A brand that sells online wants a corded robotic pool cleaner on tracks for private pools up to 15 m long. Owners want floor, walls and waterline clean without vacuuming by hand. They empty the debris themselves after each run, often with wet hands, and should not have to turn the machine over. It travels by parcel, so it must fit an ordinary carton. A returned unit should be repairable with a screwdriver.

It lives in chlorinated or salt water and lies in the sun between runs. Owners lift it out while it is still full of water, and some haul it up by its cable. It sells in the middle of the market: cost matters, but a leak in the first season costs more.

The maker is a plastics moulder with its own assembly line. Its moulds open straight, with side slides but no unscrewing or collapsing cores. Assembly is by hand.

| Need | Target or limit |
|---|---|
| Output | 30,000 a year |
| Size, length × width × height | at most 510 × 450 × 320 mm |
| Mass without cable | at most 8.5 kg |
| Water | 5 m deep, 6 to 35 °C; electrics IP68 |
| Supply (given) | 30 V DC, 180 W, from the poolside |
| Cable (given) | floating, 8 mm, three cores |
| Surfaces | floor, walls, waterline |
| Travel | at least 8 m/min |
| Water drawn from the floor, clean filter | at least 9 m³/h |
| Debris | 1 kg wet; at least 4 litres of room |
| Lift by hand, level or hanging | 200 N |
| Pull on the cable | 200 N |
| Push on an opened lid or door | 30 N |

**Design reasoning**

**What the brief comes down to**

Three load cases shape the structure: 200 N on the grip, 200 N on the cable, and a jammed drive. At 5 m the water presses with 49 kPa on anything sealed. Climbing needs a machine that weighs little under water and is pressed onto the surface.

**1. Flood the body and seal only the electrics**

A sealed hull of 300 × 350 × 200 mm displaces 21 kg of water, so an 8.5 kg machine would float. I let water fill the shell and put motors, servo and board in one can, 139 mm across. Foam floats trim the rest. The gearmotor lies on the right, so the lid float and the side float are on the right only.

**2. Filter before the pump, emptied from above**

An impeller ahead of the filter would meet every leaf and twig. Here water enters a 150 × 30 mm floor slot, lifts a rubber flap and rises into a basket. It leaves through four mesh panels and only then reaches the impeller. A bag underneath would mean turning the robot over; this basket lifts out under a hinged lid. Inside the panels it holds about 195 × 141 × 171 mm, less the inlet: 4.5 litres.

The shell is the wall of the suction room. Sealing its long seams would add gaskets to every panel, so I leave them dry-fitted. Water leaking in there joins on the clean side, but it is lost to the floor intake.

**3. One drive motor, steering by jet**

Two gearmotors would turn the robot on the spot. Either way there are three sealed shafts, but the second gearmotor weighs 366 g and a steering servo 61 g. The pump's jet is needed anyway to press the robot down, so I turn it. A drum round the impeller sends the flow to the rear, left or right. The side outlets lie 86 mm ahead of the tracks' middle, so a 9 N jet yaws the robot with about 0.8 N m. The price is wide turns.

The drum's gear has 54 teeth and the servo's 36, so 90° at the drum takes 135° of the servo's 150° each way. The servo's rated 0.6 N m becomes 0.9 N m. Even a lift of 100 N on the pivot's shoulder, 5 mm from its axis, needs some 0.1 N m at a friction of 0.2.

**4. Gears inside the front wheels**

- A 12-tooth pinion drives a 54-tooth ring in the right wheel: 110 rpm becomes 24.4 rpm. At the track's 65 mm centreline that is 10 m/min.
- Rated torque of 1.2 N m becomes 5.4 N m, or 83 N at the tracks before losses and brush drag.
- The same ring turns a 16-tooth brush gear. The front brush's hexagon shaft carries the drive to the left wheel, which saves a cross shaft. The brush runs at 82 rpm, and its fin tips move at twice track speed.
- The rear wheels have half as many grooves as the front ones, so the rear brush turns at 49 rpm.

In a jam the motor gives 3.5 N m. Pinion and brush gear then load the right wheel with up to 2 × 3.5 / 0.012 / cos 20° = 620 N. The wheel's spokes are therefore ribbed channels, and the frame's stub axle is braced on both faces.

The pinion's middle is 47 mm from the gearbox face. A 608 bearing in the drive cap cuts the overhang to 23 mm. The 8 mm shaft then sees 310 N × 23 mm / 50 mm³ = 142 MPa, or 154 with torsion; annealed 316 yields at about 205.

**5. Pump**

The impeller is 68.4 mm across on a 28 mm hub, with five blades of 42 mm lead, straight on the motor shaft. Without slip it would move 42 mm × 2,800 rpm × 3,060 mm² = 21.6 m³/h; I expect about 15. Through the rear outlet's five slots of 11.7 × 31 mm that gives 9 to 10 N, upward and to the rear. The motor's brass neck stands in the stream and carries its heat away.

**6. Keeping water out**

The can's lid takes a 132 × 3 O-ring in a 2.3 mm gap, a squeeze of 23%. At 5 m the water presses the lid on with about 730 N, so a hollow prop under it carries load to the floor. Each shaft has a twin-lip seal. The lid carries pump, servo, socket and board, so everything is wired before the can is closed.

**7. Lifting and hauling**

The robot with 13 litres of water weighs 20.5 kg, which is the 200 N. The grip is two shells welded into a tube, since the moulds cannot core a closed one. As a 240 mm beam fixed at both ends it sees 6 N m, roughly 5 MPa. Four screws hold it to the nose, whose ribs and stays lead the pull to tub and side panels. A toothed clamp on the nose takes the cable's pull, so the plug carries none.

**Making**

At 30,000 a year moulds pay for nearly every piece.

- ASA, moulded: nose, panels, lid, grip, grilles, ducts, for the sun.
- PP, moulded: tub, wheels, basket. PP with 30% glass: frames, motor can, impeller.
- Acetal, moulded: all gears but the wheels' rings, bushings, drum, latch. They run wet, without grease.
- TPU tracks, moulded endless 0.6% short and stretched on, so there is no tensioner.
- PVC brush cores, extruded and sawn; TPE skins with fins that reach 3 mm past the tracks.
- Stainless 316 shafts from bar; EPDM flaps, mesh and lid seal die-cut; floats of moulded closed-cell foam.
- Wheels, tracks and track covers are the same on both sides.

Bought: gearmotor, pump motor, servo, drive bearing, seals, O-rings, cable socket and plug, lamp, screws.

**Assembly**

1. Drain flap and skirt on the tub; nose with grip; side panels.
2. Side frames, brushes, then shafts pushed through and brush gears.
3. Gearmotor in its flange, cap welded on, drive into the can.
4. Motor lid fully equipped, leads plugged in with the lid raised, can closed with ten clips and leak-tested; then impeller and steering gear.
5. Can into the tub and sideways, so that the drive passes the right frame; pinion on.
6. Wheels, tracks, track covers.
7. Nose floats; cable plugged in and clamped.
8. Manifold with drum, its top, grilles, impeller cover.
9. Basket, lid, hinge pin.

For service, two leg screws free cover, manifold and drum to lift off the impeller together, once the cable's grommet is out. The gearmotor's screws lie behind a welded cap, so it is changed together with its flange. Otherwise a screwdriver does, but for the lamp's and the socket's nuts, which the brand must still agree to.

**Check**

| Target | Verdict |
|---|---|
| 30,000 a year | the processes suit it; mould cycles, assembly time and cost are to be worked out |
| Size | met: about 460 × 405 × 283 mm over unbent fins, of 510 × 450 × 320 |
| Mass | met: 7.5 kg of 8.5 |
| 5 m, 6 to 35 °C, IP68 | to be tested; each can is leak-tested before fitting |
| Chlorine, salt, sun | to be tested; PP needs a UV-stable grade, and the pump's neck a brass that resists dezincification |
| 180 W | met at rated load: 4.7 A × 30 V = 141 W; a pump start with the drive jammed can ask 4.7 + 0.8 × 3.3 = 7.3 A of the supply's 6, so the controller must limit the sum; that firmware isn't in the model yet, and is to be tested |
| 8 mm cable | met: three cores, and 18 m reach all of a 15 m pool from mid-side |
| Floor, walls, waterline | to be tested, once weight under water and the tracks' resistance to turning are worked out |
| 8 m/min | met: 10 m/min at rated speed |
| 9 m³/h from the floor | to be tested: 15 less a third through the seams leaves 10 |
| 1 kg, 4 litres | room met, 4.5 litres; load to be tested |
| 200 N on grip | lifted level, the grip sees roughly 5 MPa, and ASA yields at about 40; hanging pull, weld, nose and screws to be tested |
| 200 N on cable | to be tested |
| 30 N on open lid | to be tested |

Weak spots that stay open:

- The seams cost up to a third of the flow; if the floor slot draws under 9 m³/h, they need gaskets.
- The pump needs an estimated 0.26 N m from a motor rated at 0.25. A thermal protector guards it, but a stronger motor must be chosen before release.
- A full filter may draw the nose in by about 3 mm toward the steering gear, of some 8 mm there.
- The open lid stops on two short heels: 30 N at 273 mm over a 10 mm lever puts about 410 N on each. Stress in heels and knuckles must be worked out first.

design.py (build123d, millimetres) builds the pieces and their assembly, and ends with product, the parts list, where each made piece names the folder of its shop programs. Part 1 of 4:

FILE: design.py
"""Corded, tracked robotic pool cleaner: one gearmotor drives both tracks and both brushes, and the pump's jet steers it."""

from functools import cache
from math import acos, asin, atan2, cos, degrees, hypot, pi, radians, sin, sqrt, tan

from build123d import *


# The front is toward -y, +x is the robot's left, y = 0 is the front axle, and heights count from under the tracks.
WALL = 2.5
DRAFT = 1.0
RIB_DRAFT = 0.6
SHUT_OFF = 3.2  # the lean of the edges at which a mould's halves shut on each other
INSIDE_R, ROOT_R = 1.2, 0.8  # in the corners between walls, and at the roots of ribs and bosses
SEAM = 0.4
PILOT_D, CLEAR_D, BOSS_D = 3.4, 4.6, 8.6  # 4.2 thread-forming screws
SMALL_PILOT_D = 2.4  # 2.9 thread-forming screws

# Tracks and wheels
FRONT_R, REAR_R, WHEELBASE = 69.5, 37, 350
TRACK_STRETCH = 1.5  # the track is moulded short and stretched on; at its free length, each end lies so far inside its wheel
TRACK_RUN = WHEELBASE - 2 * TRACK_STRETCH
TRACK_AT, TRACK_SPAN = (TRACK_STRETCH, FRONT_R), hypot(TRACK_RUN, FRONT_R - REAR_R)
TILT = degrees(atan2(FRONT_R - REAR_R, TRACK_RUN))
TRACK_X, TRACK_W = 161, 39
CLEATS, CLEAT_H, BAND = 47, 3, 3
LUG_H, LUG_W, GROOVE_H = 3.8, 26, 4
TRACK_IN = CLEAT_H + BAND
WHEEL_X, WHEEL_W, WHEEL_FLANGE_Z, WHEEL_WEB_Z = 162, 32, 26.5, 20.5
FRONT_GROOVES, REAR_GROOVES = 38, 19
SPOKE_RIB_T, SPOKE_RING_R, HUB_RIBS = 2.2, 23, 8
HUB_GUSSET = [(14, 10), (20, 15.5), (34, 21)]  # radius and height of its edge, which clears the brush gear
BUSH_D, STUB_D, STUB_END_X = 24, 18.5, 184
JOURNAL_D, WET_PLAY, END_PLAY = 14, 0.4, 1  # the tub grows more than the shafts in warm water
TRACK_COVER_X = 196.5
SOCKET_END_X, SOCKET_D, SOCKET_LEDGE, PEG_L = 186, 9, 11, 15.5
COVER_PEGS = [(100, -30), (100, 0), (100, 30), (284, -15), (284, 15), (297, 0)]  # along and across the track's centre line

# Wet gears: a ring gear in each front wheel
MODULE, SHIFT = 2, 0.3
RING_TEETH, PINION_TEETH, BRUSH_TEETH = 54, 12, 16
PINION_ANGLE = 30
BRUSH_ANGLE = 180 + degrees(asin((FRONT_R - REAR_R) / (MODULE * (RING_TEETH - BRUSH_TEETH) / 2)))  # both brushes lie at one height
PINION_AT = (MODULE * (RING_TEETH - PINION_TEETH) / 2 * cos(radians(PINION_ANGLE)), FRONT_R + MODULE * (RING_TEETH - PINION_TEETH) / 2 * sin(radians(PINION_ANGLE)))
BRUSH_AT = (MODULE * (RING_TEETH - BRUSH_TEETH) / 2 * cos(radians(BRUSH_ANGLE)), FRONT_R + MODULE * (RING_TEETH - BRUSH_TEETH) / 2 * sin(radians(BRUSH_ANGLE)))
REAR_AT = (WHEELBASE, REAR_R)
GEAR_X, GEAR_W, PINION_HUB, TOOTH_CHAMFER = 162.5, 13, 4, 1.2

# Brushes: their soft fins reach past the tracks, and bend so far on the pool's surface
FIN_BEND = 3
BRUSH_R, FRONT_BRUSH_HALF, REAR_BRUSH_HALF, CORE_R, SKIN_T = REAR_R + FIN_BEND, 131, 145, 21.5, 2.2
FIN_ROWS, FIN_PITCH, FIN_T, FIN_SLIT, FIN_WAVE = 16, 14.5, 1.3, 1.1, 9
SHAFT_AF, SHAFT_HALF, SHAFT_TIP_D, SHAFT_TAP_L, SHAFT_DRILL_L = 8, 172.5, 6.6, 12, 15
MOUNT_DISC_X, MOUNT_X, MOUNT_SCREW_Z = 132, 139, 66

# Chassis
# The side frame's rim follows the inside of the track, whose lugs it keeps from walking inward
FRAME_X, FRAME_T, FRAME_RIM, FRAME_R, FRAME_LOW = 153, 2.8, 7.5, 61, 6.5
FRAME_PLAN = [(-FRAME_R, FRAME_LOW, 61), (WHEELBASE + 30.5, FRAME_LOW, 30), (WHEELBASE + 30.5, 66.3, 30), (150, 76, 12), (132, 108.8, 12), (-FRAME_R, 141.5, 60)]
FRAME_HOOD = [(-33, 77, 2), (-19, 77, 2), (-19, 93, 2), (-33, 93, 4)]
FRAME_SCREWS = [(70, 30), (70, 104), (262, 28), (262, 58)]
FRAME_PILOTS, PILOT_H = FRAME_SCREWS[1:3], 3
STUB_RIBS = (100, 130, 170, 210)  # from the stub axle to the frame's rim; the brush mount's screw lies between the last two
STUB_BRACES, BRACE_H = [(30, 62), (75, 35), (270, 45), (295, 50), (320, 70), (345, 90)], 11  # angle and reach
PLATE_Y, PLATE_Z, PLATE_L, PLATE_H, PLATE_DEEP, PLATE_EAR, PLATE_EAR_Z = 191, 41, 84, 46, 24, 49, 10
TUB_Z, TUB_HALF, TUB_DRAFT, TUB_RIB_PITCH = 16, 136, 1.2, 7
TUB_PLAN = [(0, -38, 700), (TUB_HALF, -22, 22), (TUB_HALF, 324, 48), (-TUB_HALF, 324, 48), (-TUB_HALF, -22, 22)]
TUB_RIM = [(-60, 116), (-22, 116), (22, 170), (156, 170), (178, 198), (360, 198)]
TUB_FLANGE_T, TUB_FLANGE_GAP = 2.6, 0.35
BRUSH_ROOM_R = 41
INTAKE_Y, INTAKE_L, INTAKE_W, INTAKE_TOP = 182, 150, 30, 40
STRIP_L, STRIP_Y, STRIP_Z = 170, 21, 8
SKIRT_T, SKIRT_SCREWS = 3.4, [(x, y) for x in (-92, 92) for y in (162, 202)]
DRAIN_Y, DRAIN_L, FLAP_T = 238, 24, 1.5
BASKET_RESTS, BASKET_REST_Y = (-96, -32, 32, 96), (262, 298)
DRAIN_FLAP, DRAIN_FLAP_Y, DRAIN_PEGS = (176, 50), 232, [(x, 212.5) for x in (-70, 0, 70)]
NOSE_SCREWS, NOSE_SEAT_Y = [(x, 105) for x in (-100, -50, 50, 100)], {50: -32, 100: -26.5}
NOSE_SEAT_T, NOSE_PILOT_L, STAY_T = 4.6, 8.9, 1.8
PANEL_SCREWS, PANEL_SEAT_X = [(62, 156), (165, 152), (250, 184)], 141.5

# Motor unit, all
UNIT_Y, UNIT_R, UNIT_RIM_R, UNIT_WALL = 58, 69.5, 77, 3
UNIT_FLOOR_Z, UNIT_RIM_Z, UNIT_LID_Z, UNIT_FLANGE = 26, 128, 131.5, 8.5
GLAND_R, GLAND_DEEP, SPIGOT_L = 68.6, 5.7, 9.5  # O-ring 132 x 3, squeezed across, between the lid's spigot and the housing
GLAND_W = 3.8  # between the gland's floor and the lid's shoulder
GLAND_LEAD, GLAND_LEAD_ANGLE = 2.4, 18  # the gland's mouth leads the ring in, ISO 3601-2
UNIT_FEET, FOOT_STOP_H = [(-42, 52), (42, 52), (0, 106)], 3
PROP_AT, PROP_D, PROP_TAPER = (0, 42), 20, 1.7
UNIT_CLIPS, BEAD_R, BEAD_H, UNIT_KEY_ANGLE = 10, 74, 1, 18
SNOUT_X, SNOUT_PCD, SNOUT_ANGLES = 80, 55, (25, 155, 290)
GEARMOTOR_X, GEARMOTOR_D, GEARMOTOR_L, GEARMOTOR_PCD = 122, 37, 82, 31
CUP_FLOOR_T, CAP_R, CAP_LAP, DRIVE_SEAL_X = 3, 21.45, 2, 151
BEARING_D, BEARING_W = 22, 7  # ball bearing 608
CUP_END_X, DRIVE_BEARING_X = GEARMOTOR_X + CUP_FLOOR_T, DRIVE_SEAL_X - 1.5 - BEARING_W
SEAL_D, SEAL_H, SEAL_PRESS, MOTOR_SHAFT_D, SHAFT_FLAT = 19, 7, 0.2, 8, 3  # shaft seal 8 x 19 x 7
PUMP_Y, PUMP_Z, PUMP_D, PUMP_L, PUMP_PCD = 88, UNIT_RIM_Z, 58, 92, 44
PUMP_NECK_D, PUMP_NECK_H, PUMP_SOCKET_L = 33, 12, 9.5
PUMP_GLAND_R, PUMP_GLAND_Z, PUMP_GLAND_W = 27.65, -4, 2.7  # O-ring 54 x 2, squeezed across, between the pump and its socket in the lid
GUARD_VANES, GUARD_R, GUARD_TOP_Z, PORT_BARS = 20, 37, 155.5, 5
IMPELLER_Z, IMPELLER_R, IMPELLER_BLADES, IMPELLER_LEAD, IMPELLER_SEAT = 159, 34.2, 5, 42, 13
IMPELLER_HUB_R, BLADE_T, BLADE_EDGE_T, TIP_GAP = 14, 2.2, 0.8, 1
STEER_MODULE, STEER_TEETH, DIVERTER_TEETH, STEER_GEAR_Z, STEER_GEAR_W = 1.5, 36, 54, 160, 7
STEER_JOURNAL_D, STEER_JOURNAL_L, KEY_RING_Z, KEY_RING_T, DIVERTER_GEAR_W = 20, 10, -1.8, 1.5, 7.8
SERVO_Y = PUMP_Y - STEER_MODULE * (STEER_TEETH + DIVERTER_TEETH) / 2
SERVO_TOP_Z, SERVO_TAB_Z = 123.5, 116
SERVO_HOLES = [(x - 10, y) for x in (-24.75, 24.75) for y in (-5, 5)]  # standard servo, holes 49.5 x 10
STEER_SHAFT_Z, STEER_COLLAR_D, STEER_COLLAR_H = 124, 10, 3.6
STEER_SHAFT_L, STEER_FLAT_Z = STEER_GEAR_Z + STEER_GEAR_W - STEER_SHAFT_Z, STEER_GEAR_Z - STEER_SHAFT_Z
SPLINE_D, SPLINE_ROOT_D, SPLINE_TEETH, SPLINE_DEEP = 5.9, 5.4, 25, 4  # 25-tooth servo spline
CONNECTOR_D, CONNECTOR_FLAT, CAP_D, PLUG_D, PLUG_L = 13, 5.8, 16, 19, 40
SOCKET_AT, DESICCANT_AT, DESICCANT = (51, 52), (-41, 82), (18, 30, 12)
BOARD_X, BOARD_Y, BOARD_Z, BOARD_L, BOARD_H, BOARD_T = 33, 70, 74, 68, 72, 1.6
BOARD_PLUGS = {"supply": (-21, 28), "servo": (0, 29), "lamp": (24, 29), "pump": (11, 28), "drive": (-25, -2)}
PLUG_HEIGHTS = {"supply": 16.5, "servo": 9.8, "lamp": 8, "pump": 16.5, "drive": 17.5}  # mated
BOARD_SCREW, BOARD_GUIDE_Z = (-10, 31), 70
LAMP_Y, LAMP_Z, LAMP_D, LAMP_L, LAMP_NUT_Y = UNIT_Y - UNIT_R - 4, 104, 8, 14, -6.8

# Jet manifold, all
DUCT_Z, DUCT_TOP_Z, DUCT_END_X, DUCT_Y, DUCT_W, DUCT_WALL = 180, 236, 122, 89, 46, 2.2
DRUM_R, CHAMBER_R, DIVERTER_TOP_Z, PIVOT_TOP_Z = 37.5, 38.5, 234.5, 243
PORT_W, PORT_END_W, PORT_Z, PORT_END_Y, SIDE_SILL_Z = 54, 67, 208, 139, 186
PINNED_LEGS, SCREWED_LEGS, LEG_SEAT_Z = [(-50, 76), (50, 76)], [(-50, 100), (50, 100)], 146
MANIFOLD_LEGS = PINNED_LEGS + SCREWED_LEGS
MANIFOLD_SCREW_X = (-94, -42, 42, 94)  # at the ducts' ends and round the chamber
MANIFOLD_SCREWS = [(x, DUCT_Y + y) for x in MANIFOLD_SCREW_X for y in (-29, 29)]
ROOF_RIB_H, ROOF_RIB_X, ROOF_RIB_Y = 6, 12, 22
COVER_SCREWS, COVER_EAR_Z = [(-110, 92), (110, 92)], 255

# Filter basket, all
BASKET_Y, BASKET_L, BASKET_W, BASKET_Z, BASKET_H, BASKET_WALL = 222, 210, 156, 28.5, 174.1, 2.2
BASKET_RAIL, BASKET_POST, CHIMNEY_H, FILTER_T, MESH_T = 13, 13, 24, 4, 0.4
STUD_D, STUD_HEAD_D, STUD_HEAD_H = 3.2, 6, 1.4
FLAP_PEGS = [(x, INTAKE_Y - BASKET_Y - 15.5) for x in (-60, 0, 60)]

# The body: control points (x, y) of its level sections from the front round to the rear, one row each 35 from z = 80
WRAP_Z, WRAP_STEP = 80, 35
WRAP_ROWS = [
    [(34, -49), (93, -41), (137, -33), (154, -9), (170, 40), (182, 100), (183, 171), (176, 242), (165, 313), (117, 349), (41, 360)],
    [(38, -43), (97, -38), (140, -30), (155, -7), (171, 39), (181, 100), (181, 171), (174, 243), (168, 315), (121, 352), (43, 362)],
    [(41, -37), (102, -32), (141, -26), (156, -5), (170, 39), (179, 99), (177, 172), (170, 244), (169, 317), (123, 353), (44, 362)],
    [(43, -30), (104, -24), (141, -22), (155, -1), (165, 42), (171, 99), (168, 172), (163, 244), (161, 313), (120, 348), (44, 357)],
    [(44, -21), (101, -15), (135, -14), (147, 7), (155, 47), (161, 102), (156, 171), (149, 242), (146, 305), (111, 335), (43, 344)],
    [(43, -6), (89, -2), (118, 3), (128, 23), (140, 57), (146, 105), (138, 171), (127, 236), (120, 289), (93, 311), (39, 319)],
    [(37, 22), (68, 24), (87, 31), (101, 47), (114, 73), (118, 112), (109, 169), (96, 223), (86, 260), (67, 276), (32, 283)],
]
# The scoop in the nose, likewise, one row each 30 from z = 105
SCOOP_Z, SCOOP_STEP = 105, 30
SCOOP_ROWS = [
    [(15, -49), (45, -49), (66, -49), (84, -52), (98, -60)],
    [(22, -34), (60, -33), (86, -32), (102, -38), (113, -54)],
    [(26, -21), (68, -20), (100, -18), (113, -27), (120, -48)],
    [(28, -4), (73, -2), (106, 0), (117, -17), (122, -39)],
    [(29, 13), (77, 16), (112, 18), (123, -3), (127, -29)],
    [(30, 37), (79, 43), (119, 43), (131, 22), (134, -9)],
    [(30, 59), (81, 67), (124, 68), (138, 46), (143, 14)],
]
# The roof: height in the middle and fall at 130 to the side, one row each 60 from y = 0
ROOF_STEP, ROOF_HALF = 60, 130
ROOF_ROWS = [(262, 20), (277, 12), (280, 9), (279, 7), (279, 8), (277, 11), (271, 16)]
# The fender of the side panel: station round the body, height of its crease, and flare below it
FENDER_ROWS = [(3.0, 126, 0.6), (3.5, 138, 0.75), (4.0, 160, 0.75), (4.5, 160, 0.75), (5.0, 154, 0.7), (5.6, 149, 0.56),
               (6.0, 153, 0.45), (6.7, 168, 0.26), (7.5, 182, 0.13), (8.3, 186, 0.04), (11.0, 188, 0.0)]
# Seams, seen from the side (y, z), from the front (x, z) and from above (x, y)
NOSE_SEAM = [(86.5, 231), (72, 226), (60, 217), (48, 204), (32, 185), (16, 163), (2, 139)]
NOSE_EDGE = [(2, 139), (-8, 127), (-20, 113.5), (-28, 104), (-34, 97), (-40, 91.5), (-47, 88.5), (-56, 87)]
LID_CORNER, TOP_Z = (82.6, 262), 285
LID_EDGE = [(86.5, 231), (117, 232), (164, 228), (202, 224), (243, 221), (268, 222), (295, 226.3), (335, 230.8), (370, 232)]
SEAM_DRAFT, SEAM_LEVEL_X = 0.8, 150
PANEL_SPRUES, PANEL_SPRUE_D = {1: (342.2, 215.5), -1: (344.7, 210.5)}, 3  # on the joint of the left and of the right side panel (y, z)
KEEL_X, KEEL_LEAN = 44, 3.5  # the side panels meet at the rear in a faint keel, so that their moulds shut with a lean
PANEL_EDGE_FRONT = [(2, 139), (14, 141), (39, 138), (78, 131), (118, 123), (130, 122.5), (142, 125)]
PANEL_EDGE_REAR = [(142, 125), (189, 137), (236, 147), (298, 160), (370, 174)]
COVER_EDGE = [(0, 215), (32, 217), (60, 223), (80, 233), (92, 246), (100, 254)]
COVER_PLAN = [(121.8, 1), (125, 24), (128.5, 49), (130, 80), (130, 200)]
LID_PLAN = [(47, 69.5), (64, 78), (121, 78), (131, 83), (180, 83)]
WINDOW_W, WINDOW_H, WINDOW_Z = 48, 7, 104
GRILLE_EDGE = [(30, 180, 3), (73, 230, 34), (151, 228.5, 5), (150, 203, 60), (145, 181, 4), (88, 170, 12)]
GRILLE_THROAT = [(66, 186, 3), (76, 216, 12), (110, 220.5, 3), (112, 203, 20), (111, 188, 3), (88, 185, 12)]
GRILLE_VANES = [[(45, 177.5), (68, 203), (88, 213), (110, 215), (149, 212.8)], [(57, 178), (74, 194), (91, 202), (112, 204), (146, 202)],
                [(69, 176), (82, 186), (96, 191), (114, 192), (144, 191)], [(83, 174), (91, 179), (101, 181.5), (114, 182), (136, 181.5)]]
GRILLE_HOOKS = [(2, 0.5), (4, 0.5), (5, 0.5)]  # edge of the outline, and how far along it
GRILLE_NOTCH = [(60.5, 214.5), (87, 228.5), (87, 234), (72, 234), (58, 217)]  # where the rebate runs out into the seam
GRILLE_RIM, GRILLE_PROUD, GRILLE_SEAT, THROAT_X = 4, 0.6, 1.2, 143
GILLS = [(104, 192), (89, 195), (74, 198), (59, 198)]
LID_RIBS, LID_BEAD_W, LID_BEAD_H = (-27, -9, 9, 27), 4, 1
OUTLET_Y, OUTLET_L, OUTLET_W = 267, 34, 68
OUTLET_SLOTS, OUTLET_RIM, OUTLET_BAR_T = 5, 1.5, 1.6
OUTLET_ENTRY = [(6.5, 0.7, 6), (4.2, 1.1, 1), (2.6, 1.5, 0), (-1, OUTLET_BAR_T, 0)]  # depth, the bars' thickness, and the front wall's flare
# The handle: x, lower edge (y, z), upper edge (y, z), and the bulge of its face
HANDLE_ROWS = [(0, -15, 240, 6, 272, 13), (30, -14, 239.5, 6, 271.5, 13), (58, -12, 237, 7, 269.5, 13), (82, -9, 232.5, 10, 266, 13),
               (100, -7, 226, 15, 261, 13), (113, -6, 219, 20, 256, 13), (124, -5, 212.5, 26, 251, 12), (136, -3, 205, 34, 245, 11)]
HANDLE_BACK, HANDLE_SCREWS, HANDLE_PILOTS = 7, [(107, 246), (111, 230)], (24, 19)
NOSE_SHELVES, NOSE_WEB_X, NOSE_RIB_T = [(199, 40), (219.5, 48.6), (238, 43.5)], 101, 1.4  # height and rear edge of each shelf
HANDLE_GATE, NOSE_GATE = (6, 272.1), (-47, 88.4)  # flats for the moulds' gates (y, z)
CABLE_AT, CABLE_D, GROMMET_Z = (70, 52), 8, 254
CLAMP_Z, CLAMP_SPAN, CLAMP_W, CLAMP_T, CLAMP_BITE = 215.5, 22, 11, 3, 0.6
TOP_FLOAT_X, TOP_FLOAT_Y, TOP_FLOAT_Z, TOP_FLOAT_DEEP, TOP_FLOAT_PEGS = 93, 6, 167, 28, (-16, 16)

# Lid hinge, latch and liner
HINGE_Y, HINGE_Z, KNUCKLE_R, KNUCKLE_X, HINGE_L, LID_OPEN, HEEL = 343, 231, 5, 19, 100, 100, 9.9
HINGE_BORE, HINGE_GROOVE_Z = 4.1, HINGE_L + 0.4
HINGE_RIBS = (-47, -35, -22, 22, 35, 47)
LATCH_HALF, LATCH_FRONT_Y, LATCH_Y, LATCH_Z, LATCH_OPEN = 44, 52, 73, 270.8, 12
RECESS_Z, HOOK_X, HOOK_W, HOOK_SLOT, CATCH_Y = 257.5, 22, 8, 13.4, 69.3
LATCH_TAIL_Z, LATCH_STOP_Y, LATCH_STOP_Z, LATCH_SPRING_Y = 269.3, 95, 274, 86
KEEPER_Z, KEEPER_SCREWS = 261.5, [(-20, 106), (20, 106)]
LINER_Z, LINER_SEAT_Z, LINER_DUCT_W = 204.6, 255, 74
LINER_FRONT_Y, LINER_REAR_Y = PORT_END_Y + 2.5, BASKET_Y + BASKET_W / 2 + 3
LINER_TRAY = [(108, LINER_FRONT_Y, 5), (108, LINER_REAR_Y, 14), (-108, LINER_REAR_Y, 14), (-108, LINER_FRONT_Y, 5)]
LINER_SCREWS = [(x, y) for x in (-76, 76) for y in (168, 262)]
LINER_VENT = (0, OUTLET_Y + OUTLET_L / 2 - 3)
BASKET_SEAL, BASKET_SEAL_W, BASKET_SEAL_T = (204, 150), 5, 3
# The floats in the lid and in the side plate lie on the right only, to make up for the gearmotor there; the high one rights the robot as it sinks
LID_FLOAT_AT, LID_FLOAT_W, LID_FLOAT_L, LID_FLOAT_H = (-74, 215), 60, 126, 44


# ---------------------------------------------------------------- drawing aids

def slope(angle):
    return tan(radians(angle))


def polar(r, angle, centre=(0, 0)):
    return (centre[0] + r * cos(radians(angle)), centre[1] + r * sin(radians(angle)))


def both_sides(points):
    """A run of (x, ...) points on the left, led in by its mirror image."""
    return [(-p[0], *p[1:]) for p in reversed(points) if p[0]] + list(points)


def slab(x0, x1, y0, y1, z0, z1):
    return Solid.make_box(abs(x1 - x0), abs(y1 - y0), abs(z1 - z0), Plane((min(x0, x1), min(y0, y1), min(z0, z1))))


def peg(start, end, d, draft=RIB_DRAFT):
    """A round boss or core pin, d across at its start and narrowing by its draft."""
    way = Vector(end) - Vector(start)
    plane = Plane(origin=start, z_dir=way)
    if not draft:
        return Solid.make_cylinder(d / 2, way.length, plane)
    return Solid.make_cone(d / 2, d / 2 - way.length * slope(draft), way.length, plane)


def post(at, z0, z1, d, draft=RIB_DRAFT):
    return peg((*at, z0), (*at, z1), d, draft)


def turned(section, at=(0, 0)):
    """A section of (r, z) points revolved about an upright axis; a third number rounds that corner."""
    wire = Pos(*at) * Plane.XZ.location * outline(section) if any(p[2:] for p in section) else Wire.make_polygon([(at[0] + r, at[1], z) for r, z in section])
    return Solid.revolve(Face(wire), 360, Axis((*at, 0), (0, 0, 1)))


def sharp_edges(shape, way, where):
    """The outside (1) or inside (-1) corners of a shape whose middles lie where that is true."""
    sides, found = {}, []
    for face in shape.faces():
        for edge in face.edges():
            sides.setdefault(edge, []).append(face)
    for edge, faces in sides.items():
        middle = edge @ 0.5
        if len(faces) == 2 and where(middle):
            a, b = (face.normal_at(middle) for face in faces)
            if a.get_angle(b) > 30 and way * a.cross(b).dot(edge % 0.5) > 0:
                found.append(edge)
    return found


def inside_corners(shape, where=lambda p: True):
    return sharp_edges(shape, -1, where)


def rounded(solid, r, where):
    """The solid, with its outside corners rounded where that is true."""
    return solid.fillet(r, sharp_edges(solid, 1, where))


def at_level(*heights):
    return lambda p: any(abs(p.Z - z) < 0.01 for z in heights)


def rectangle(length, width, r=0, at=(0, 0)):
    return [(at[0] + sx * length / 2, at[1] + sy * width / 2, r) for sx, sy in ((1, -1), (1, 1), (-1, 1), (-1, -1))]


def hexagon(across_flats):
    return [polar(across_flats / sqrt(3), 60 * k) for k in range(6)]


def corners(points, grow=0):
    """Start, middle and end of each rounded corner of a polygon of (x, y, radius), grown outward."""
    spots = [Vector(p[0], p[1]) for p in points]
    hand = 1 if sum(a.cross(b).Z for a, b in zip(spots, spots[1:] + spots[:1])) > 0 else -1
    out = []
    for k, p in enumerate(points):
        a, b = (spots[k] - spots[k - 1]).normalized(), (spots[(k + 1) % len(spots)] - spots[k]).normalized()
        turn = atan2(a.cross(b).Z, a.dot(b))
        tip = spots[k] + Vector(a.Y + b.Y, -a.X - b.X) * (hand * grow / (1 + a.dot(b)))
        r = max(p[2] + grow * hand * (1 if turn > 0 else -1), 0.3) if len(p) > 2 and p[2] else 0
        leg = r * tan(abs(turn) / 2)
        out.append((tip - a * leg, tip + (b - a).normalized() * (r / cos(turn / 2) - r), tip + b * leg))
    return out


def outline(points, grow=0):
    bends, edges = corners(points, grow), []
    for bend, following in zip(bends, bends[1:] + bends[:1]):
        if (bend[0] - bend[2]).length > 1e-6:
            edges.append(Edge.make_three_point_arc(*bend))
        edges.append(Edge.make_line(bend[2], following[0]))
    return Wire(edges)


def prism(points, z0, z1, draft=DRAFT, grow=0, plane=Plane.XY):
    """A rounded polygon drawn at z0 and extruded to z1, narrowing by its draft."""
    first = plane.offset(z0).location * outline(points, grow)
    if not draft:
        return Solid.extrude(Face(first), plane.z_dir * (z1 - z0))
    return Solid.make_loft([first, plane.offset(z1).location * outline(points, grow - abs(z1 - z0) * slope(draft))], ruled=True)


def rib(a, b, z0, z1, thick=1.8, plane=Plane.XY):
    """A drafted rib from a to b, with its root at z0."""
    side = Vector(a[1] - b[1], b[0] - a[0]).normalized() * thick / 2
    return prism([(p[0] + s * side.X, p[1] + s * side.Y) for p, s in ((a, 1), (a, -1), (b, -1), (b, 1))], z0, z1, RIB_DRAFT, plane=plane)


def seam_wire(*runs):
    """A closed seam line. A run of points is one curve, a single point a corner."""
    edges, runs = [], [[Vector(p) for p in (run if isinstance(run, list) else [run])] for run in runs]
    for run, following in zip(runs, runs[1:] + runs[:1]):
        if len(run) > 1:
            edges.append(Edge.make_spline(run))
        if (run[-1] - following[0]).length > 1e-6:
            edges.append(Edge.make_line(run[-1], following[0]))
    return Wire(edges)


def trim(plane, *runs, start=-260, end=260, lean=0, level_at=0):
    """A seam line swept along a plane's normal; it rises by its lean, and is as drawn at level_at."""
    way = plane.z_dir + plane.y_dir * slope(lean)
    first = Pos(plane.z_dir * level_at + way * (start - level_at)) * plane.location * seam_wire(*runs)
    return Solid.extrude(Face(first), way * (end - start))


def shifted(points, da, db):
    return [(a + da, b + db) for a, b in points]


def gear_outline(module, teeth, tip_r, root_r, shift=0, thinning=0):
    """Involute teeth of 20 degrees, one of them on +x."""
    pitch_r = module * teeth / 2
    base_r = pitch_r * cos(radians(20))
    involute = lambda r: tan(a := acos(min(base_r / r, 1))) - a
    thick = module * (pi / 2 + 2 * shift * slope(20)) - thinning
    half = lambda r: degrees(thick / 2 / pitch_r + involute(pitch_r) - involute(r))
    foot_r = max(root_r, base_r)
    flank = [foot_r, (foot_r + tip_r) / 2, tip_r]
    edges, step = [], 360 / teeth
    for k in range(teeth):
        up = [polar(r, k * step - half(r)) for r in flank]
        down = [polar(r, k * step + half(r)) for r in reversed(flank)]
        following = polar(foot_r, (k + 1) * step - half(foot_r))
        edges += [Edge.make_three_point_arc(*up), Edge.make_line(up[-1], down[0]), Edge.make_three_point_arc(*down)]
        if root_r < foot_r - 0.2:
            edges.append(Edge.make_three_point_arc(down[-1], polar(root_r, (k + 0.5) * step), following))
        else:
            edges.append(Edge.make_line(down[-1], following))
    return Wire(edges)


def drafted_gear(teeth, z0, z1, tip_r, root_r, thinning):
    lean = (z1 - z0) * slope(RIB_DRAFT)
    return Solid.make_loft([Pos(0, 0, z) * gear_outline(MODULE, teeth, tip_r - d, root_r - d, SHIFT, thinning + 2.2 * d) for z, d in ((z0, 0), (z1, lean))], ruled=True)


def tooth_chamfer(tip_r, z):
    """Bevels the ends of the teeth that go into mesh first."""
    return turned([(tip_r + 1, z - TOOTH_CHAMFER - 0.5), (tip_r + 1, z + 0.5), (tip_r - 2 * TOOTH_CHAMFER - 1, z + 0.5)])


def flatted_bore(depth, play):
    """The bore for a motor shaft of 8 with one flat; it has its play at the bottom, and opens toward its mouth."""
    lean = depth * slope(RIB_DRAFT)
    flat = prism(rectangle(6, 18, 0, (SHAFT_FLAT + play / 2 + 3, 0)), depth, -1, RIB_DRAFT)
    return post((0, 0), 0, depth, MOTOR_SHAFT_D + play + 2 * lean) - flat


def two_flat_bore(z0, z1):
    """The bore for a shaft of 8 with two flats; it is line to line at the bottom, and opens toward its mouth."""
    return post((0, 0), z1, z0, MOTOR_SHAFT_D + 0.1, -RIB_DRAFT) & prism(rectangle(2 * SHAFT_FLAT + 0.02, 18), z1, z0, -RIB_DRAFT)


def teardrop(inset, z=0):
    """The outline of the track round both axles, along its centre line."""
    front, rear, lean = FRONT_R - inset, REAR_R - inset, 90 - TILT
    a = [(*polar(front, t), z) for t in (lean, 180, -lean)]
    b = [(*polar(rear, t, (TRACK_SPAN, 0)), z) for t in (-lean, 0, lean)]
    return Wire([Edge.make_three_point_arc(*a), Edge.make_line(a[2], b[0]), Edge.make_three_point_arc(*b), Edge.make_line(b[2], a[0])])


def teardrop_prism(inset, z0, z1, narrowing=0):
    if not narrowing:
        return Solid.extrude(Face(teardrop(inset, z0)), (0, 0, z1 - z0))
    return Solid.make_loft([teardrop(inset, z0), teardrop(inset + narrowing, z1)], ruled=True)


def on_track(share, inset):
    """A plane on the track at that share of its length from the front: x along the run, y across it, z outward."""
    middle, lean = CLEAT_H + BAND / 2, radians(90 - TILT)
    front, rear = (FRONT_R - middle) * (pi - lean), (REAR_R - middle) * lean
    run = min(share, 1 - share) * 2 * (front + TRACK_RUN + rear)
    straight = min(max(run - front, 0), TRACK_RUN)
    angle = pi - min(run, front) / (FRONT_R - middle) - max(run - front - TRACK_RUN, 0) / (REAR_R - middle)
    along, r = TRACK_SPAN * straight / TRACK_RUN, FRONT_R - inset - (FRONT_R - REAR_R) * straight / TRACK_RUN
    if 0 < straight < TRACK_RUN:
        r = FRONT_R - inset - along * cos(lean)
    out = Vector(cos(angle), sin(angle) * (1 if share <= 0.5 else -1), 0)
    return Plane(origin=Vector(along, 0, 0) + out * r, x_dir=Vector(0, 0, 1).cross(out), z_dir=out)


# ---------------------------------------------------------------- the skin

def blend(controls, t, closed=False):
    """A point of the smooth curve that a row of control points spans; t counts them from 0."""
    count = len(controls)
    k = int(t // 1) if closed else min(max(int(t), 0), count - 2)
    if closed:
        near = [controls[(k + i) % count] for i in (-1, 0, 1, 2)]
    else:
        past = lambda end, before: [2 * a - b for a, b in zip(end, before)]
        near = [past(*controls[:2]), *controls, past(controls[-1], controls[-2])][k:k + 4]
    f = t - k
    weights = ((1 - f) ** 3, 3 * f ** 3 - 6 * f * f + 4, -3 * f ** 3 + 3 * f * f + 3 * f + 1, f ** 3)
    return tuple(sum(w * p[i] for w, p in zip(weights, near)) / 6 for i in range(len(near[0])))


@cache
def wrap_level(z):
    return both_sides([blend(column, (z - WRAP_Z) / WRAP_STEP) for column in zip(*WRAP_ROWS)])


@cache
def scoop_level(z):
    return both_sides([blend(column, (z - SCOOP_Z) / SCOOP_STEP) for column in zip(*SCOOP_ROWS)])


def skin_point(level, station, z, inset):
    """A point of a level section, inset square to the skin. Station 0 is the middle of the front."""
    at = lambda s, h: Vector(*blend(level(h), s + len(level(h)) / 2 - 0.5, level is wrap_level), h)
    spot = at(station, z)
    normal = (at(station + 0.01, z) - spot).cross(at(station, z + 0.1) - spot).normalized()
    return spot - Vector(normal.X, normal.Y, 0) * (inset / (normal.X ** 2 + normal.Y ** 2))


def steps(first, last, count):
    return [first + (last - first) * k / count for k in range(count + 1)]


def fair_curve(points):
    return Edge.make_spline(points, parameters=list(range(len(points))))


def closed_by(curve, *points):
    ends = [curve.end_point(), *points, curve.start_point()]
    return Wire([curve, *(Edge.make_line(a, b) for a, b in zip(ends, ends[1:]))])


@cache
def wrap(inset, part):
    """The body from its flanks inward, the "front" or the "rear" of it."""
    stations, levels = {"front": (steps(-6.5, 6.5, 39), steps(80, 290, 9)), "rear": (steps(4, 18, 28), steps(200, 290, 5))}[part]
    return Solid.make_loft([closed_by(fair_curve([skin_point(wrap_level, s, z, inset) for s in stations])) for z in levels])


@cache
def scoop(inset):
    """The room that is scooped out of the nose, under the handle."""
    curves = [fair_curve([skin_point(scoop_level, s, z, inset) for s in steps(-4.5, 4.5, 27)]) for z in steps(106, 286, 8)]
    return Solid.make_loft([closed_by(c, *(Vector(p.X, -90, p.Z) for p in (c.end_point(), c.start_point()))) for c in curves])


def roof_z(x, y):
    crown, fall = blend(ROOF_ROWS, y / ROOF_STEP)
    return crown - fall * (x / ROOF_HALF) ** 2


@cache
def sky(inset):
    """All that lies above the roof."""
    arch = lambda y: Edge.make_bezier((-190, y, roof_z(190, y) - inset), (0, y, 2 * roof_z(0, y) - roof_z(190, y) - inset), (190, y, roof_z(190, y) - inset))
    return Solid.make_loft([closed_by(arch(y), Vector(190, y, 320), Vector(-190, y, 320)) for y in steps(0, 360, 8)])


@cache
def forebody(inset):
    return wrap(inset, "front") - scoop(inset) - sky(inset)


@cache
def hindbody(inset):
    return wrap(inset, "rear") - sky(inset)


def skin_y(x, z, inset=0):
    """How far back the scoop lies at that place."""
    low, high = 0, 4.5
    for _ in range(24):
        middle = (low + high) / 2
        low, high = (middle, high) if skin_point(scoop_level, middle, z, inset).X < abs(x) else (low, middle)
    return skin_point(scoop_level, low, z, inset).Y


def flank_x(y, z, inset=0):
    """How far out the flank lies at that place."""
    low, high = 2.5, 9
    for _ in range(24):
        middle = (low + high) / 2
        low, high = (middle, high) if skin_point(wrap_level, middle, z, inset).Y < y else (low, middle)
    return skin_point(wrap_level, low, z, inset).X


def fender(station):
    """Height of the fender's crease and its flare, eased between the rows."""
    def between(s):
        a, b = next((pair for pair in zip(FENDER_ROWS, FENDER_ROWS[1:]) if s <= pair[1][0]), FENDER_ROWS[-2:])
        return [p + (q - p) * (s - a[0]) / (b[0] - a[0]) for p, q in zip(a[1:], b[1:])]
    near = [between(station + d) for d in steps(-0.2, 0.2, 8)]
    return [sum(v) / len(near) for v in zip(*near)]


def keel(x):
    return max(KEEL_X - x, 0) ** 2 * slope(KEEL_LEAN) / (2 * KEEL_X)


@cache
def flank(outer, inner=None):
    """The left flank with its fender: a skin between two insets, or the solid inside one."""
    sections = []
    for station in steps(3.2, 11, 39):
        crease_z, flare = fender(station)
        out = (skin_point(wrap_level, station, crease_z, 0) - skin_point(wrap_level, station, crease_z, 1)).normalized()
        first_y = None if sections else skin_point(wrap_level, station, crease_z, 0).Y
        tidy = lambda p: Vector(0 if station > 10.99 else p.X, p.Y + keel(p.X) if first_y is None else first_y + (p.Z - crease_z) * 0.1, p.Z)

        def line(inset):
            upper = [skin_point(wrap_level, station, z, inset) for z in steps(crease_z, 250, 7)]
            foot = upper[0] + (out * flare - Vector(0, 0, 1)) * (crease_z - 104)
            return tidy(foot + Vector(0, keel(foot.X), 0)), [tidy(p) for p in upper]

        foot, upper = line(outer)
        edges = [Edge.make_line(foot, upper[0]), fair_curve(upper)]
        if inner is None:
            back = [Vector(p.X * 0.5, p.Y - 80 * max(p.Y / 355 - 0.1, 0) ** 3, p.Z) for p in (upper[-1], foot)]
            edges += [Edge.make_line(a, b) for a, b in zip([upper[-1], *back], [*back, foot])]
        else:
            inner_foot, lining = line(inner)
            edges += [Edge.make_line(upper[-1], lining[-1]), fair_curve(lining[::-1]), Edge.make_line(lining[0], inner_foot), Edge.make_line(inner_foot, foot)]
        sections.append(Wire(edges))
    return Solid.make_loft(sections)


@cache
def cheek(inset):
    """The left flank about the outlet grille."""
    curves = [fair_curve([skin_point(wrap_level, s, z, inset) for s in steps(3.6, 7, 9)]) for z in steps(164, 244, 5)]
    return Solid.make_loft([closed_by(c, *(Vector(100, p.Y, p.Z) for p in (c.end_point(), c.start_point()))) for c in curves])


def grille_ring(points, grow, x=None, inset=0):
    """An outline seen from the side, flat at x or laid on the flank."""
    spot = lambda p: Vector(flank_x(p.X, p.Y, inset) if x is None else x, p.X, p.Y)
    bends, edges = corners(points, grow), []
    for bend, following in zip(bends, bends[1:] + bends[:1]):
        edges += [fair_curve([spot(p) for p in bend]), fair_curve([spot(bend[2] + (following[0] - bend[2]) * t) for t in steps(0, 1, 3)])]
    return Wire(edges)


@cache
def handle_body(side, inset=0):
    """The face (-1) or the back (1) of the handle, as a solid up to the joint between them."""
    sections = []
    for x, low_y, low_z, high_y, high_z, bulge in both_sides(HANDLE_ROWS):
        low, high = Vector(x, low_y, low_z), Vector(x, high_y, high_z)
        way = (high - low) / (high_z - low_z)
        low, high = low + way * inset, high - way * inset
        depth = Vector(0, side * ((bulge if side < 0 else HANDLE_BACK) - 1.2 * inset), 0)
        near, far = (low, high) if side < 0 else (high, low)
        along = far - near
        curve = Edge.make_bezier(near, near + depth * 1.05 + along * 0.015, near + depth * 1.15 + along * 0.12,
                                 near + depth * 1.3 + along * 0.55, far + depth * (0.5 if side < 0 else 0.9) - along * 0.03, far)
        past = Vector(0, -side * 1.5, 0)
        sections.append(closed_by(curve, far + past, near + past) if inset else closed_by(curve))
    return Solid.make_loft(sections)


def before_joint(back):
    """All that lies ahead of the joint between the handle and its back, set back by so much."""
    sections = []
    for x, low_y, low_z, high_y, high_z, _ in both_sides(HANDLE_ROWS):
        low, high = Vector(x, low_y + back, low_z), Vector(x, high_y + back, high_z)
        below, above = low + (low - high) * 1.6, high + (high - low) * 1.2
        sections.append(Wire.make_polygon([below, above, Vector(x, -120, above.Z), Vector(x, -120, below.Z)]))
    return Solid.make_loft(sections)


def nose_zone():
    return trim(Plane.YZ, (LID_CORNER[0], TOP_Z), LID_CORNER, NOSE_SEAM, NOSE_EDGE, (-70, 87), (-70, TOP_Z))


def cover_front(gap):
    """What lies above the impeller cover's lower edge."""
    edge = shifted(both_sides(COVER_EDGE), 0, gap)
    top = TOP_Z + (0 if gap else 5)
    return trim(Plane.XZ, edge, (150, edge[-1][1]), (150, top), (-150, top), (-150, edge[0][1]), start=-120, end=5, lean=DRAFT, level_at=-20)


def cover_zone(gap):
    """Where the impeller cover lies in the nose."""
    return cover_front(gap) & prism(both_sides(COVER_PLAN), 190, 300, -RIB_DRAFT, -gap - 0.75)


def under_lid():
    corner_y, corner_z = LID_CORNER
    half = trim(Plane.YZ, shifted(LID_EDGE, SEAM, SEAM), (390, 232), (390, 180), (0, 180), (0, corner_z),
                (corner_y + SEAM, corner_z), start=0, lean=SEAM_DRAFT, level_at=SEAM_LEVEL_X)
    return [half, half.mirror(Plane.YZ)]


def lid_plan(gap, draft):
    return prism(both_sides(LID_PLAN + [(180, 380)]), TOP_Z, 190, draft, gap)


# ---------------------------------------------------------------- outer shells

@cache
def handle_seats():
    """Where the handle's feet stand on the nose, two at each end."""
    return [(s * x, round(skin_y(x + 6, z - 4) - 1), z) for s in (-1, 1) for x, z in HANDLE_SCREWS]


def on_seat(seat, start, end, d, draft):
    """A peg along a handle screw, measured rearward from its seat."""
    x, y, z = seat
    return peg((x, y + start, z), (x, y + end, z), d, draft)


def clamp_screws():
    return [(CABLE_AT[0] + s * CLAMP_SPAN / 2, CLAMP_Z) for s in (-1, 1)]


def nose_core(section, draft=RIB_DRAFT):
    """A section seen from the front, drawn from the ribs' rear edge toward the nose's wall: a pocket narrows on its way, a rib thickens."""
    return prism(section, -NOSE_SHELVES[1][1] - (draft > 0), 30, draft, plane=Plane.XZ)


def nose_ribs():
    """Shelves and webs tie the handle's seats to the flanks. On the left they reach on to the cable's clamp, and two of their edges bite the cable."""
    (low_z, low_y), (middle_z, middle_y), (top_z, top_y) = NOSE_SHELVES
    (inner_x, _), (outer_x, _) = clamp_screws()
    t, r, boss_r, web_x, bite_z = NOSE_RIB_T / 2, 2, BOSS_D / 2, NOSE_WEB_X, 2 * CLAMP_Z - middle_z
    shelves = [(170, low_z - t), (170, top_z + t), (web_x + t, top_z + t, r), (web_x + t, 256), (web_x - t, 256)]
    bays = [[(180, a + t), (180, b - t), (web_x + t, b - t, r), (web_x + t, a + t, r)] for a, b in ((low_z, middle_z), (middle_z, top_z))]
    end_x = inner_x - boss_r - 0.4
    cells = [[(end_x + 2 * t, low_z + t, r), (outer_x - t, low_z + t, r), (outer_x - t, bite_z - t, r), (end_x + 2 * t, bite_z - t, r)],
             rectangle(CLAMP_SPAN - BOSS_D, middle_z - bite_z - 2 * t, r, (CABLE_AT[0], CLAMP_Z)),
             [(outer_x + t, low_z + t, r), (web_x - t, low_z + t, r), (web_x - t, middle_z - t, r), (outer_x + boss_r + 0.4, middle_z - t, r),
              (outer_x + boss_r + 0.4, bite_z - t, 1.8), (outer_x + t, bite_z - t, r)]]
    left = nose_core(shelves + [(web_x - t, middle_z + t, r), (end_x, middle_z + t, boss_r), (end_x, low_z - t, r + 2 * t)], -RIB_DRAFT) - [nose_core(c) for c in bays + cells]
    right = nose_core(shelves + [(web_x - t, low_z - t, r + 2 * t)], -RIB_DRAFT) - [nose_core(c) for c in bays]
    behind = prism([(low_y, 190), (low_y, low_z + 3), (middle_y + 0.5, bite_z - 2), (middle_y + 0.5, middle_z + 3),
                    (top_y, top_z - 3), (top_y, 260), (60, 260), (60, 190)], -180, 180, 0, plane=Plane.YZ)
    return [left - behind, right.mirror(Plane.YZ) - behind]


def stay_pin(s):
    """The eye in the nose's stay, for the side panel's front screw."""
    return peg((s * (PANEL_SEAT_X - 1), *PANEL_SCREWS[0]), (s * 200, *PANEL_SCREWS[0]), CLEAR_D, 0)

def nose_room():
    """The inside of the nose, whose corner behind the scoop's rim is rounded."""
    room = wrap(WALL, "front") - scoop(WALL)
    return room.fillet(INSIDE_R, room.edges().filter_by(lambda e: abs((e @ 0.5).X) < 1 and SCOOP_Z < (e @ 0.5).Z < SCOOP_Z + SCOOP_STEP)) - sky(WALL)


def make_nose():
    stay_y, stay_z = PANEL_SCREWS[0]
    pegs = [s * TOP_FLOAT_X + dx for s in (-1, 1) for dx in TOP_FLOAT_PEGS]
    seats, (low_z, _), (_, middle_y), (top_z, top_y) = handle_seats(), *NOSE_SHELVES
    with BuildPart() as nose:
        add(slab(-175, 175, -75, 90, 85, TOP_Z + 1))
        add(nose_room(), mode=Mode.SUBTRACT)
        add(nose_ribs())
        fillet(inside_corners(nose.part, lambda p: low_z - 4 < p.Z < top_z and p.Y < top_y), 0.6)
        fillet(inside_corners(nose.part, lambda p: top_z < p.Z < top_z + 10 and p.Y < top_y), 0.4)
        add(nose_zone() - cover_zone(0), mode=Mode.INTERSECT)
        # bosses for the cable's clamp and to the tub, stays that lead the handle's pull to the side panels' screws, and pegs for the floats
        add([peg((x, CABLE_AT[1], z), (x, middle_y - 1, z), BOSS_D - 0.4, -RIB_DRAFT) for x, z in clamp_screws()]
            + [peg((x, NOSE_SEAT_Y[abs(x)], z), (x, -55, z), BOSS_D, -RIB_DRAFT) for x, z in NOSE_SCREWS]
            + [prism(rectangle(STAY_T - 0.35, 18, 0, (s * (PANEL_SEAT_X + STAY_T / 2), stay_z)), -stay_y - 9, 35, -RIB_DRAFT, plane=Plane.XZ) for s in (-1, 1)]
            + [peg((x, TOP_FLOAT_Y + 24, TOP_FLOAT_Z), (x, -35, TOP_FLOAT_Z), 7.6, -RIB_DRAFT) for x in pegs]
            + [on_seat(seat, 5, 0, 13, -DRAFT) for seat in seats])
        add(wrap(0, "front"), mode=Mode.INTERSECT)
        fillet(inside_corners(nose.part, lambda p: p.Z < low_z - 10), ROOT_R)
        hollow = scoop(0) - [on_seat(seat, 0, 25, 12.6, -DRAFT) for seat in seats]
        add([rounded(hollow, 0.5, lambda p: any(hypot(p.X - x, p.Z - z) < 7 and p.Y > y + 0.1 for x, y, z in seats)), sky(0)], mode=Mode.SUBTRACT)
        add([on_seat(seat, WALL, 30, 8.8, -DRAFT) + on_seat(seat, -2, 5, CLEAR_D, 0) for seat in seats]
            + [peg((x, CABLE_AT[1] + 1, z), (x, skin_y(x, z + 2, WALL) + 1, z), PILOT_D + 0.1) for x, z in clamp_screws()]
            + [stay_pin(s) for s in (-1, 1)]
            + [peg((x, TOP_FLOAT_Y + 25, TOP_FLOAT_Z), (x, skin_y(abs(x) - 2, TOP_FLOAT_Z + 2, WALL), TOP_FLOAT_Z), 5.2) for x in pegs]
            + [peg((x, NOSE_SEAT_Y[abs(x)] + 1, z), (x, NOSE_SEAT_Y[abs(x)] - NOSE_PILOT_L, z), PILOT_D) for x, z in NOSE_SCREWS]
            + [prism(rectangle(WINDOW_W, WINDOW_H, 1.5, (0, WINDOW_Z)), 30, 55, 0, plane=Plane.XZ)], mode=Mode.SUBTRACT)
        add(slab(-7, 7, NOSE_GATE[0], NOSE_GATE[0] + 2.2, NOSE_GATE[1], NOSE_GATE[1] + 1.8))
    return nose.part


def make_cable_clamp():
    """A saddle over the cable, which z leaves toward the rear; its tooth lies between the nose's two edges."""
    r, plan = CABLE_D / 2, rectangle(CLAMP_SPAN + 10, CLAMP_W, 3)
    with BuildPart() as clamp:
        add(prism(plan, 0, CLAMP_T, DRAFT))
        add(peg((0, -CLAMP_W, 0), (0, CLAMP_W, 0), CABLE_D + 2 * WALL, 0) & prism(plan, 0, r + CLAMP_T, DRAFT))
        add(peg((0, -CLAMP_W, 0), (0, CLAMP_W, 0), CABLE_D + 0.2, 0) - prism(rectangle(CABLE_D, 2), r - CLAMP_BITE, r + 1, -20), mode=Mode.SUBTRACT)
        add([post((s * CLAMP_SPAN / 2, 0), -1, CLAMP_T + 1, CLEAR_D, 0) for s in (-1, 1)], mode=Mode.SUBTRACT)
    return clamp.part


def make_impeller_cover():
    recess = rectangle(2 * LATCH_HALF + 3, 80, 3, (0, 55))
    edge_y = LID_PLAN[1][1] - SEAM
    sinks = [prism(recess, RECESS_Z - WALL, 290, -2, 2.2), post(CABLE_AT, GROMMET_Z - WALL, 290, 28.4, -2)]
    with BuildPart() as cover:
        add(cover_zone(SEAM) - lid_plan(SEAM - 0.1, -RIB_DRAFT))
        add(rounded((forebody(WALL) - sinks).solid(), INSIDE_R, lambda p: any(sink.distance_to(p) < 0.01 for sink in sinks)), mode=Mode.SUBTRACT)
        # two ears under the lid
        add([Solid.make_loft([Pos(x, edge_y - 0.9 - d, z) * outline(rectangle(w, 2.2)) for z, w, d in ((COVER_EAR_Z, 16, 0), (280, 19.2, 0.3))], ruled=True)
             + prism([(x - 8, edge_y - 1), (x + 8, edge_y - 1), (x + 8, y + 7, 6), (x - 8, y + 7, 6)], COVER_EAR_Z, COVER_EAR_Z + WALL, 0) for x, y in COVER_SCREWS])
        add([scoop(0), sky(0), rounded(prism(recess, RECESS_Z, 290, -2), ROOT_R, at_level(RECESS_Z)), post(CABLE_AT, GROMMET_Z, 290, 24, -2)], mode=Mode.SUBTRACT)
        # the bar that the latch hooks under, behind a screen that reaches up into the paddle and keeps the suction in
        bar = slab(-LATCH_HALF, LATCH_HALF, CATCH_Y - 14, CATCH_Y + 7, RECESS_Z - WALL, RECESS_Z) + rib((2.7 - LATCH_HALF, CATCH_Y - 10.5), (LATCH_HALF - 2.7, CATCH_Y - 10.5), RECESS_Z - 1, 276)
        add(bar.fillet(ROOT_R, inside_corners(bar)) - sky(WALL + SEAM))
        add([slab(x - HOOK_SLOT / 2, x + HOOK_SLOT / 2, CATCH_Y - 8.5, CATCH_Y, RECESS_Z - 4, RECESS_Z + 1) for x in (-HOOK_X, HOOK_X)]
            + [post(at, COVER_EAR_Z - 1, COVER_EAR_Z + 4, CLEAR_D, 0) for at in COVER_SCREWS] + [post(CABLE_AT, GROMMET_Z - 5, GROMMET_Z + 1, PLUG_D + 1, 0)], mode=Mode.SUBTRACT)
    return cover.part


def handle_gate():
    y, z = HANDLE_GATE
    return slab(-5, 5, y - 1.8, y + 1.8, z - 1.2, z)


def make_handle():
    with BuildPart() as handle:
        add(handle_body(-1))
        # screw bosses
        add([handle_body(-1, WALL) - [on_seat(seat, -WALL, -50, BOSS_D, -RIB_DRAFT) for seat in handle_seats()], cheeks()], mode=Mode.SUBTRACT)
        add(Compound([on_seat(seat, -WALL, -50, BOSS_D, -RIB_DRAFT) for seat in handle_seats()]) - before_joint(-1))
        add([on_seat(seat, 0, -deep, PILOT_D + 0.1, RIB_DRAFT) for seat, deep in zip(handle_seats(), 2 * HANDLE_PILOTS)], mode=Mode.SUBTRACT)
        add(handle_gate() & before_joint(-0.3))
    return handle.part


@cache
def cheeks():
    """The walls of the scoop, against which the handle ends."""
    return slab(-150, 150, -29, 45, 195, 283) - scoop(-SEAM)


def make_handle_back():
    with BuildPart() as back:
        add(handle_body(1))
        # two feet at each end, clamped between the handle's bosses and the nose
        add(Compound([on_seat(seat, 0, -24, 12.6, -DRAFT) for seat in handle_seats()]) - before_joint(0.8))
        add([handle_body(1, 2), cheeks()], mode=Mode.SUBTRACT)
        add([on_seat(seat, -WALL, -24, BOSS_D + 0.4, -DRAFT) + on_seat(seat, 1, -4, CLEAR_D, 0) + on_seat(seat, 0, 20, 13.4, -DRAFT) for seat in handle_seats()], mode=Mode.SUBTRACT)
        add(handle_gate() - before_joint(0.3))
    return back.part


def make_status_window():
    window = rectangle(WINDOW_W, WINDOW_H, 1.5, (0, WINDOW_Z))
    with BuildPart() as lens:
        add(prism(window, 38, 50, 0, -0.05, Plane.XZ) & wrap(0.8, "front"))
        add(prism(window, 38, 50, 0, 2, Plane.XZ) & wrap(WALL, "front"))  # welding flange
        add(wrap(WALL + 1.3, "front"), mode=Mode.SUBTRACT)
    return lens.part


def gill(x, y):
    """A ridge that rises out of the lid at (x, y) and curves back round the outlet."""
    sections = []
    for dx, at_y, high, wide in ((0, y, 0.3, 1.2), (-4, y + 22, 1.1, 3.5), (-9, 243, 1.8, 5.5), (-15, 268, 2, 6), (-22, 283, 0.5, 2.5)):
        ridge = [(0.9 + high * 0.5, -1), (0.3, high), (-0.3, high), (-wide - 1.2, -1)]
        sections.append(Wire.make_polygon([(x + dx + a, at_y, roof_z(x + dx + a, at_y) + b) for a, b in ridge]))
    return Solid.make_loft(sections)


def lid_bead():
    """The raised lip along the lid's front edge."""
    run = both_sides(LID_PLAN[:3])
    spots = [Vector(a) + (Vector(b) - Vector(a)) * t for a, b in zip(run, run[1:]) for t in steps(0, 1, 4)[:-1]] + [Vector(run[-1])]
    section = ((0.5, -1), (0.9, LID_BEAD_H), (1.9, LID_BEAD_H), (0.5 + 1.5 * LID_BEAD_W, -1))
    return Solid.make_loft([Wire.make_polygon([(p.X, p.Y + a, roof_z(p.X, p.Y + a) + b) for a, b in section]) for p in spots], ruled=True)


def hinge_bore(s):
    """In the lid's knuckle."""
    return peg((s * KNUCKLE_X, HINGE_Y, HINGE_Z), (s * 180, HINGE_Y, HINGE_Z), HINGE_BORE, 0)


def lid_knuckle(x):
    """The section of the lid's knuckle, with a heel that meets the side panel when the lid is open; its neck follows the curve of the lid."""
    reach = 0.06 * (abs(x) - KNUCKLE_X)
    section = ((-4.2, -4.2, 2), (4.2, -4.2, 3), (4.4, -0.3, ROOT_R), (HEEL, -0.3, 0), (HEEL - 0.05, 2.6, 0), (4.6, 4.6, 0),
               (-13.4 - reach, 4.6, 0), (-8.8 - reach, -1.4, 0), (-4.3, -1.4, 0.6))
    return Plane.YZ.offset(x).location * outline([(HINGE_Y + a, HINGE_Z + b, r) for a, b, r in section])


def duct_lips():
    """They reach into the liner's duct at both sides, and down to the manifold's top in front."""
    half, front_y, end_y = LINER_DUCT_W / 2 - 0.05, PORT_END_Y - 3.55, OUTLET_Y - OUTLET_L / 2 - 5
    plan = both_sides([(half - 1.9, front_y + 2.1, INSIDE_R), (half - 1.9, end_y, 0.7), (half, end_y, 0.7), (half, front_y, 1.2)])
    below = [(front_y + 4.5, 268, 2), (end_y + 1, 268), (end_y + 1, DUCT_TOP_Z), (front_y + 4, DUCT_TOP_Z)]
    return prism(plan, 284, DUCT_TOP_Z + WALL + 0.5, RIB_DRAFT) - prism(below, -50, 50, 0, plane=Plane.YZ)


def make_lid():
    knuckles = [(s * (KNUCKLE_X + SEAM), s * HINGE_L / 2) for s in (-1, 1)]
    with BuildPart() as lid:
        add(lid_plan(0.1, RIB_DRAFT))
        add(under_lid(), mode=Mode.SUBTRACT)
        add(hindbody(WALL), mode=Mode.SUBTRACT)
        fillet(inside_corners(lid.part, lambda p: p.Z > LID_CORNER[1] + 2), WALL)
        # bosses, the lips of the exhaust duct, the latch's stop, a rib on the float and ribs ahead of the hinge
        add([post(at, LINER_SEAT_Z, 285, BOSS_D, -RIB_DRAFT) for at in LINER_SCREWS] + [post(at, KEEPER_Z, 285, BOSS_D, -RIB_DRAFT) for at in KEEPER_SCREWS]
            + [duct_lips(), post((0, LATCH_STOP_Y), LATCH_STOP_Z, 285, 3.5, 0), prism(rectangle(1.8, 40, 0.7, LID_FLOAT_AT), 284, LINER_Z + WALL + LID_FLOAT_H, RIB_DRAFT)]
            + [rib((x, HINGE_Y - 29), (x, HINGE_Y), 262, HINGE_Z, 1.9) for x in HINGE_RIBS])
        fillet(inside_corners(lid.part, lambda p: p.Z > HINGE_Z + 0.5), ROOT_R)
        add(wrap(0, "rear"), mode=Mode.INTERSECT)
        add([sky(0), prism(rectangle(OUTLET_W, OUTLET_L, 6, (0, OUTLET_Y)), 268, 290, 0)]
            + [post(at, z - 1, roof_z(*at) - WALL - 0.5, PILOT_D) for places, z in ((LINER_SCREWS, LINER_SEAT_Z), (KEEPER_SCREWS, KEEPER_Z)) for at in places], mode=Mode.SUBTRACT)
        ridges = [gill(x, y) for x, y in GILLS]
        add(lid_bead())
        add(ridges + [r.mirror(Plane.YZ) for r in ridges] + [peg((x, 79, roof_z(x, 79) - 0.2), (x, 113, roof_z(x, 113) - 0.2), 1.6, 0) for x in LID_RIBS])
        # hinge knuckles
        add([Solid.make_loft([lid_knuckle(x) for x in ends], ruled=True) for ends in knuckles])
        fillet(inside_corners(lid.part, lambda p: p.Y > HINGE_Y - 15 and abs(p.Z - HINGE_Z - 4.6) < 0.01), INSIDE_R)
        add([hinge_bore(s) for s in (-1, 1)], mode=Mode.SUBTRACT)
    return lid.part


def outlet_slots():
    """Each flares toward the jet, which the bars between them meet with their thin edges."""
    pitch, length, slots = (OUTLET_W - 2 * OUTLET_RIM + OUTLET_BAR_T) / OUTLET_SLOTS, OUTLET_L - 2 * OUTLET_RIM + OUTLET_BAR_T, []
    for k in range(OUTLET_SLOTS):
        middle = (k - (OUTLET_SLOTS - 1) / 2) * pitch
        top, sections = roof_z(middle, OUTLET_Y - OUTLET_L / 2) + GRILLE_PROUD, []
        for depth, bar, flare in OUTLET_ENTRY:
            plan = rectangle(pitch - bar, length - bar + flare, 0, (middle, OUTLET_Y - flare / 2))
            sections.append(Pos(0, 0, top - depth) * outline([(x, y, 4.5 if abs(x) > (OUTLET_W - pitch) / 2 else INSIDE_R) for x, y, _ in plan]))
        slots.append(Solid.make_loft(sections, ruled=True))
    return slots


def make_rear_outlet():
    plan = rectangle(OUTLET_W, OUTLET_L, 6, (0, OUTLET_Y))
    with BuildPart() as outlet:
        add(prism(plan, 266, 285, RIB_DRAFT, -0.05) - sky(-GRILLE_PROUD))
        add(prism(rectangle(LINER_DUCT_W + 4, OUTLET_L + 6, 3, (0, OUTLET_Y)), 264, 285, 0) - sky(WALL))  # flange under the lid
        add(sky(WALL + 2), mode=Mode.INTERSECT)
        add(outlet_slots(), mode=Mode.SUBTRACT)
    return outlet.part


def latch_sweep():
    return (LATCH_STOP_Y - LATCH_Y) * slope(LATCH_OPEN)


def hook_window(s):
    """The room over a hook's barb, which opens upward from the barb's tip."""
    tip_z, low = RECESS_Z - WALL - 0.6, 5
    return prism(rectangle(HOOK_W, 8, 0, (s * HOOK_X, CATCH_Y - 2)), tip_z - low, LATCH_TAIL_Z + 4, -SHUT_OFF, -low * slope(SHUT_OFF))
